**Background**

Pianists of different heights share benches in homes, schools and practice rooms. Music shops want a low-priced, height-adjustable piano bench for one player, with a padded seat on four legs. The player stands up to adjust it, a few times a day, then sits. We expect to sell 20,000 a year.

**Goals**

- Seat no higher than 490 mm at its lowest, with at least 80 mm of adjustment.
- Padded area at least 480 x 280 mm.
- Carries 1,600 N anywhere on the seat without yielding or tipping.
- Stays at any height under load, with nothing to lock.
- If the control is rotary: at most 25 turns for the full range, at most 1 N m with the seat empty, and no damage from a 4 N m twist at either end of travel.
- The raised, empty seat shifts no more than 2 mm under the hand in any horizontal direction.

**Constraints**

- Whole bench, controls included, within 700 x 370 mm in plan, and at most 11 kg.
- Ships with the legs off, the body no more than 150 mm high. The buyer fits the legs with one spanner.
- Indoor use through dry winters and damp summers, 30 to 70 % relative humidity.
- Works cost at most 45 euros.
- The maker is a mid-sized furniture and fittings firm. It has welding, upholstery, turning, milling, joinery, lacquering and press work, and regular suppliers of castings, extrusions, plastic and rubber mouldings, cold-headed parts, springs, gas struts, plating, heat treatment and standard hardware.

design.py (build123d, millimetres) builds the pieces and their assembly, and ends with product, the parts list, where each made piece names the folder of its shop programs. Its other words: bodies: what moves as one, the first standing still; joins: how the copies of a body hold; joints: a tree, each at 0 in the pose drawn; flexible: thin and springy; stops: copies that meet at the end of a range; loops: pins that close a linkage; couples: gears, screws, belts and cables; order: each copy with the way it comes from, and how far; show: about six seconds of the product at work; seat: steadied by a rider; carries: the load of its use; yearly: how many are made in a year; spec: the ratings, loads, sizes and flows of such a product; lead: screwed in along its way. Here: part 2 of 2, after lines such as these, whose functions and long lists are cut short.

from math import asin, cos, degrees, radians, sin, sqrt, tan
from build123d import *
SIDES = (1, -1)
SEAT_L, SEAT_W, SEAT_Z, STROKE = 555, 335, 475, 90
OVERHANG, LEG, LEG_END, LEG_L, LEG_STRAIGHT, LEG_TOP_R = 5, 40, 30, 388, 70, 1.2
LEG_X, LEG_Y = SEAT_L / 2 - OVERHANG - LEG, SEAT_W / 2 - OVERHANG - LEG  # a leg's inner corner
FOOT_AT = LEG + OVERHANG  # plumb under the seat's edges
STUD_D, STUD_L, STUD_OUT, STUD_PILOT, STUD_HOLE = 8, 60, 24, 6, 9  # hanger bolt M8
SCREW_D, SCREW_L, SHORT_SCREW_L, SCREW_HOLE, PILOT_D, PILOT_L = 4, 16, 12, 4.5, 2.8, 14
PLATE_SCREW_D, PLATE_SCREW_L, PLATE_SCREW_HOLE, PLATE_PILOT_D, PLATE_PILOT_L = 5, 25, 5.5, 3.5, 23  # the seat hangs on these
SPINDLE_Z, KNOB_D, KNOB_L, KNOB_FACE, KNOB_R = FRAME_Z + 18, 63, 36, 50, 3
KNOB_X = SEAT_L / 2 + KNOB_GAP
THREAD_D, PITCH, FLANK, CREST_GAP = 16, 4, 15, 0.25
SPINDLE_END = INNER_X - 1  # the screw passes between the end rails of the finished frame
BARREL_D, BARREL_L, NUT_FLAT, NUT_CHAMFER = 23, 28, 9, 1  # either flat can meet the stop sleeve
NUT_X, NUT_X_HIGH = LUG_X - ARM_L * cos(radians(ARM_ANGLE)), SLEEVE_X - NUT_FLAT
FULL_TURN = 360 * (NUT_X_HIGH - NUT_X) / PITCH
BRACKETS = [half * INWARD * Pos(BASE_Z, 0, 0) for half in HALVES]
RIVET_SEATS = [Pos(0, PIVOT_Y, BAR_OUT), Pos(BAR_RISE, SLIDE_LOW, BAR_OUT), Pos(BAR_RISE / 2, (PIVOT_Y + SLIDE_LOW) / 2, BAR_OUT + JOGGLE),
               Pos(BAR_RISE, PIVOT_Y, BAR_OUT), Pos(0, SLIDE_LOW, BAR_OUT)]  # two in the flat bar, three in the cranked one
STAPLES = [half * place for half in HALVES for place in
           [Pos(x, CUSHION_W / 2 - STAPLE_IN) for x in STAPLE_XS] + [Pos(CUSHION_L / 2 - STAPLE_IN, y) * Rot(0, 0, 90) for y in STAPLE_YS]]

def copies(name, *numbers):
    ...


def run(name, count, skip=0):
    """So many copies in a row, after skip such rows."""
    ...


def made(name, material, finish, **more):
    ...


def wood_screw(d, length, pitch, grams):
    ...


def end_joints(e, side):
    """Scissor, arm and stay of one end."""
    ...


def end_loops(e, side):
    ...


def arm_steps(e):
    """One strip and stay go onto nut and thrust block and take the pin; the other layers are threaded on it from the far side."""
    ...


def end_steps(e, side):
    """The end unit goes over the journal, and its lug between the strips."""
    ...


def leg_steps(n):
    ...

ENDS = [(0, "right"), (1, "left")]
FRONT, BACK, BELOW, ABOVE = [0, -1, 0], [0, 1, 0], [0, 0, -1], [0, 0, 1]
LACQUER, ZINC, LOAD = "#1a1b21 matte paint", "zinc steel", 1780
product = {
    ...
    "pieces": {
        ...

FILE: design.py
        **made("Cover", "fabric", "#0e1218 fabric"), **made("Dust cloth", "fabric", "black fabric"),  # velour and nonwoven
        **made("Foot pad", "rubber", "black rubber"),
        **made("Lower bracket", "structural steel S355", ZINC), **made("Lug", "structural steel S355", ZINC),
        **made("Upper plate", "structural steel S355", ZINC), **made("Keeper", "structural steel S355", ZINC), **made("Board bracket", "steel DC01", ZINC),

        **made("Flat bar", "structural steel S500MC", ZINC), **made("Cranked bar", "structural steel S500MC", ZINC), **made("Arm strip", "structural steel S500MC", ZINC),
        **made("Shoulder rivet", "cold-heading steel C10C", ZINC, set=True), **made("Spacer bush", "cold-heading steel C10C", ZINC),
        **made("Stay", "structural steel S355", ZINC), **made("Stay pin", "bolt steel 23MnB4", ZINC),
        **made("Lead screw", "steel C45", ZINC), **made("Stop sleeve", "mild steel S235", ZINC),
        **made("Thrust block", "free-cutting steel 11SMnPb30", ZINC), **made("Knob shank", "cold-heading steel C10C", ZINC),
        **made("Right nut", "free-cutting steel 11SMnPb30", ZINC), **made("Left nut", "free-cutting steel 11SMnPb30", ZINC),
        "Leg stud": {"bought": "hanger bolt M8 x 60, zinc steel", "material": ZINC, "finish": ZINC, "grams": 14.5, "threads": [
            {"male": True, "d": STUD_D, "pitch": 1.25, "from": [0, 0, 0], "to": [0, 0, STUD_OUT]},
            {"male": True, "d": STUD_D, "pitch": -3.6, "from": [0, 0, 0], "to": [0, 0, STUD_OUT - STUD_L]}]},  # a short plain shank lies between the threads
        "Washer": {"bought": "ISO7089 M8"},
        "Split washer": {"bought": "spring lock washer M8, DIN 127 B, 8.1 x 14.8 x 2", "material": ZINC, "finish": ZINC, "grams": 1.6},
        "Leg nut": {"bought": "ISO4032 M8"},
        "Insert": {"bought": "threaded insert for wood M6 x 13, hexagon socket 6, flush", "material": "zinc alloy", "finish": "zinc", "grams": 1.8,
                   "threads": [{"male": False, "d": 6, "pitch": 1, "from": [0, 0, -13], "to": [0, 0, -4]}]},
        "Root screw": {"bought": "ISO7380 M6x16"},
        "Arm bolt": {"bought": "ISO4017 M8x30"},
        "Lock nut": {"bought": "ISO7040 M8"},
        "Circlip": {"bought": "shaft circlip DIN 471 8 x 0.8, groove 7.6 x 0.9", "material": "spring steel", "finish": "blackened spring steel", "grams": 0.24, "flexible": True},
        "Spring pin": {"bought": "slotted spring pin ISO 8752 4 x 16, heavy duty, 11.24 kN", "material": "spring steel", "finish": "blackened spring steel", "grams": 0.93},
        "Dowel": {"bought": "wood dowel 6 x 30, beech, fluted", "material": "beech", "finish": "beech", "grams": 0.6},
        "Staple": {"bought": "staple 80/8, crown 12.8 x leg 8, upholstery", "material": ZINC, "finish": ZINC, "grams": 0.13},
        "Wood screw": wood_screw(SCREW_D, SCREW_L, 1.8, 1.6),
        "Short screw": wood_screw(SCREW_D, SHORT_SCREW_L, 1.8, 1.3),
        "Plate screw": wood_screw(PLATE_SCREW_D, PLATE_SCREW_L, 2.2, 3.7),
    },
    "bodies": {
        "base": [*run("Lower bracket", 2), *run("Lug", 2)],
        "seat": ["Seat board-1", "Foam-1", "Cover-1", "Dust cloth-1", *run("Staple", len(STAPLES)), *run("Long rail", 2), *run("End rail", 2), *run("Dowel", 8),
                 *run("Corner block", 4), *run("Board bracket", 4), *run("Short screw", 16), *run("Upper plate", 2), *run("Plate screw", 8), "Keeper-1"],
        "spindle": ["Lead screw-1", *run("Knob", 2), *run("Knob shank", 2), *run("Spring pin", 2),
                    *run("Stop sleeve", 2)],  # the sleeves lie free on the journals
        **{f"{side} nut": [f"{side.title()} nut-1", *run("Circlip", 2, e)] for e, side in ENDS},
        **{f"{side} arm": [*run("Arm strip", 2, e), *copies("Spacer bush", e + 1, e + 3), *run("Washer", 2, 2 + e), f"Arm bolt-{e + 1}", f"Lock nut-{e + 1}"] for e, side in ENDS},
        **{f"{side} stay": [f"Stay-{2 * e + 1}", f"Stay pin-{e + 1}", f"Circlip-{e + 9}"] for e, side in ENDS},  # the pin is free to turn in stays and arm
        **{f"{side} far stay": [f"Stay-{2 * e + 2}"] for e, side in ENDS},
        **{f"{side} block": [f"Thrust block-{e + 1}", *run("Circlip", 2, 2 + e)] for e, side in ENDS},
        **{f"{side} flat bar": [f"Flat bar-{e + 1}", *run("Shoulder rivet", 5, e)[:2]] for e, side in ENDS},
        **{f"{side} cranked bar": [f"Cranked bar-{e + 1}", *run("Shoulder rivet", 5, e)[2:]] for e, side in ENDS},
    },
    "joins": [
        *[[f"Foot pad-{n}", f"Leg-{n}", "press"] for n in range(1, 5)],
        # the pins are drawn as they sit; free, they are 4.4 across and spring against their holes
        *[[f"Spring pin-{n}", other, "press"] for n in (1, 2) for other in (f"Knob shank-{n}", "Lead screw-1")],
        *[[f"Knob shank-{n}", f"Knob-{n}", "glue"] for n in (1, 2)],  # two-part epoxy in the bare bore; it keys into knurl and groove
        *[[f"Lug-{n}", f"Lower bracket-{n}", "weld"] for n in (1, 2)],  # MIG fillets of 2.5 on both sides, in a jig
        *[[rivet_copy, f"{'Flat' if k < 2 else 'Cranked'} bar-{e + 1}", "stake"] for e in (0, 1) for k, rivet_copy in enumerate(run("Shoulder rivet", 5, e))],
        *[[f"Long rail-{a}", f"End rail-{b}", "glue"] for a in (1, 2) for b in (1, 2)],
        *[[piece, wood, "glue"] for k, (a, b, c) in enumerate([(2, 1, 1), (1, 1, 4), (1, 2, 3), (2, 2, 2)])
          for piece in (*run("Dowel", 2, k), f"Corner block-{c}") for wood in (f"Long rail-{a}", f"End rail-{b}")],
        ["Foam-1", "Seat board-1", "glue"],
    ],
    "joints": [
        *end_joints(*ENDS[0]), *end_joints(*ENDS[1]),
        {"name": "seat pivot", "type": "hinge", "on": "right cranked bar", "moves": "seat", "at": (BRACKETS[0] * RIVET_SEATS[3]).position, "axis": [1, 0, 0]},
        {"name": "right fork", "type": "hinge", "on": "right arm", "moves": "right nut", "at": [NUT_X, 0, SPINDLE_Z], "axis": [0, 1, 0]},
        {"name": "knob", "type": "screw", "on": "right nut", "moves": "spindle", "at": [NUT_X, 0, SPINDLE_Z], "axis": [-1, 0, 0], "pitch": PITCH, "range": [0, FULL_TURN]},
        # the left nut doesn't touch the seat: it rides on its thread, and its fork keeps it from turning
        {"name": "left nut", "type": "slide", "on": "seat", "moves": "left nut", "at": [-NUT_X, 0, SPINDLE_Z], "axis": [-1, 0, 0]},
    ],
    "couples": [{"follows": "left nut", "drive": "knob", "ratio": PITCH / 360, "between": ["Left nut-1", "Lead screw-1"], "left": True}],
    "loops": [*end_loops(*ENDS[0]), *end_loops(*ENDS[1]),
              {"between": ["seat", "left cranked bar"], "at": (BRACKETS[1] * RIVET_SEATS[3]).position, "axis": [1, 0, 0]},
              {"between": ["left arm", "left nut"], "at": [-NUT_X, 0, SPINDLE_Z], "axis": [0, 1, 0]}],
    "stops": [{"joint": "knob", "at": 0, "between": ["Long rail-1", "Long apron-1"]},
              *[{"joint": "knob", "at": FULL_TURN, "between": [f"{side.title()} nut-1", f"Stop sleeve-{e + 1}"]} for e, side in ENDS]],
    "order": [  # screws, studs and leg nuts are turned in, and rivets go in before their tails are upset
        *[{"group": f"{side} bracket", "steps": [{"put": [f"Lower bracket-{e + 1}"]}, {"put": [f"Lug-{e + 1}"], "from": [-SIDES[e], 0, 0], "travel": 20}]} for e, side in ENDS],
        *[{"group": f"{side} apron", "steps": [{"put": [f"Short apron-{e + 1}"]}, {"put": run("Insert", 2, e), "from": [-SIDES[e], 0, 0], "travel": 20}]} for e, side in ENDS],
        {"put": ["Lead screw-1"]},

        # both nuts are run home against the plain middle and backed off together, which sets them in step
        *[{"put": [f"{side.title()} nut-1"], "from": [SIDES[e], 0, 0], "travel": SPINDLE_END - NUT_X + BARREL_D, "lead": SIDES[e] * PITCH, "at": [0, 0, SPINDLE_Z]} for e, side in ENDS],
        *[{"put": [f"{name}-{e + 1}"], "from": [SIDES[e], 0, 0], "travel": 100} for e in (0, 1) for name in ("Stop sleeve", "Thrust block")],
        *[step for e, side in ENDS for step in (*arm_steps(e), *end_steps(e, side))],
        {"put": ["Long apron-1"], "from": FRONT, "travel": 30},
        {"put": copies("Wood screw", 11, 12, 13, 14), "from": BACK, "travel": 30},
        {"put": ["Long apron-2"], "from": BACK, "travel": 30},
        {"put": copies("Wood screw", 9, 10, 15, 16), "from": FRONT, "travel": 30},
        {"group": "frame", "steps": [{"put": ["Long rail-1"]},  # glued bare, then sanded flush and lacquered as one, before the brackets go on
                                     {"put": copies("Dowel", 3, 4, 5, 6), "from": BACK, "travel": 35},
                                     {"put": run("End rail", 2), "from": BACK, "travel": 40},
                                     {"put": copies("Dowel", 1, 2, 7, 8), "from": BACK, "travel": 35},
                                     {"put": ["Long rail-2"], "from": BACK, "travel": 40},
                                     {"put": run("Corner block", 4), "from": ABOVE, "travel": 60},
                                     {"put": run("Board bracket", 4), "from": ABOVE, "travel": 50},
                                     {"put": run("Short screw", 4), "from": FRONT, "travel": 30},
                                     {"put": run("Short screw", 4, 1), "from": BACK, "travel": 30}]},
        {"put": ["@frame"], "from": ABOVE, "travel": 50},
        {"put": copies("Plate screw", 3, 4), "from": [-1, 0, 0], "travel": 30},  # the other two wait for the keeper
        {"put": run("Plate screw", 4, 1), "from": [1, 0, 0], "travel": 30},
        *[{"put": [f"Knob shank-{e + 1}"], "from": [SIDES[e], 0, 0], "travel": 50} for e in (0, 1)],
        {"put": run("Spring pin", 2), "from": ABOVE, "travel": 20},
        {"put": ["Keeper-1"], "from": ABOVE, "travel": 20},
        {"put": copies("Plate screw", 1, 2), "from": [-1, 0, 0], "travel": 30},
        *[{"put": [f"Knob-{e + 1}"], "from": [SIDES[e], 0, 0], "travel": 35} for e in (0, 1)],
        {"group": "cushion", "steps": [{"put": ["Seat board-1"]},
                                       {"put": ["Foam-1"], "from": ABOVE, "travel": 20},
                                       {"put": ["Cover-1"], "from": ABOVE, "travel": 80},  # it is stretched on flat and its hem folded under afterwards
                                       {"put": ["Dust cloth-1"], "from": BELOW, "travel": 20},
                                       {"put": run("Staple", len(STAPLES)), "from": BELOW, "travel": 15}]},
        {"put": ["@cushion"], "from": ABOVE, "travel": 50},
        {"put": run("Short screw", 8, 1), "from": BELOW, "travel": 20},  # they pierce the hem, which is drawn whole
        *[step for n in range(1, 5) for step in leg_steps(n)],
    ],

    "show": [{"move": {"knob": FULL_TURN}, "seconds": 3.5, "steady": True}, {"move": {"knob": 0}, "seconds": 3, "steady": True}],
    "carries": [{"on": ["Cover-1"], "newtons": LOAD}],
    "spec": {"size": [2 * (KNOB_X + KNOB_L), 2 * (LEG_Y + FOOT_AT + LEG_END / 2), SEAT_Z], "grams": 9050,
             "loads": [{"joint": "knob", "newton_metres": 5}],  # a hand's full twist against either stop
             # the work is to lift the empty seat through its stroke
             "work": [{"drive": "knob", "by": "hand", "out": "left nut", "travel": round(NUT_X_HIGH - NUT_X), "newtons": 100}]},
}
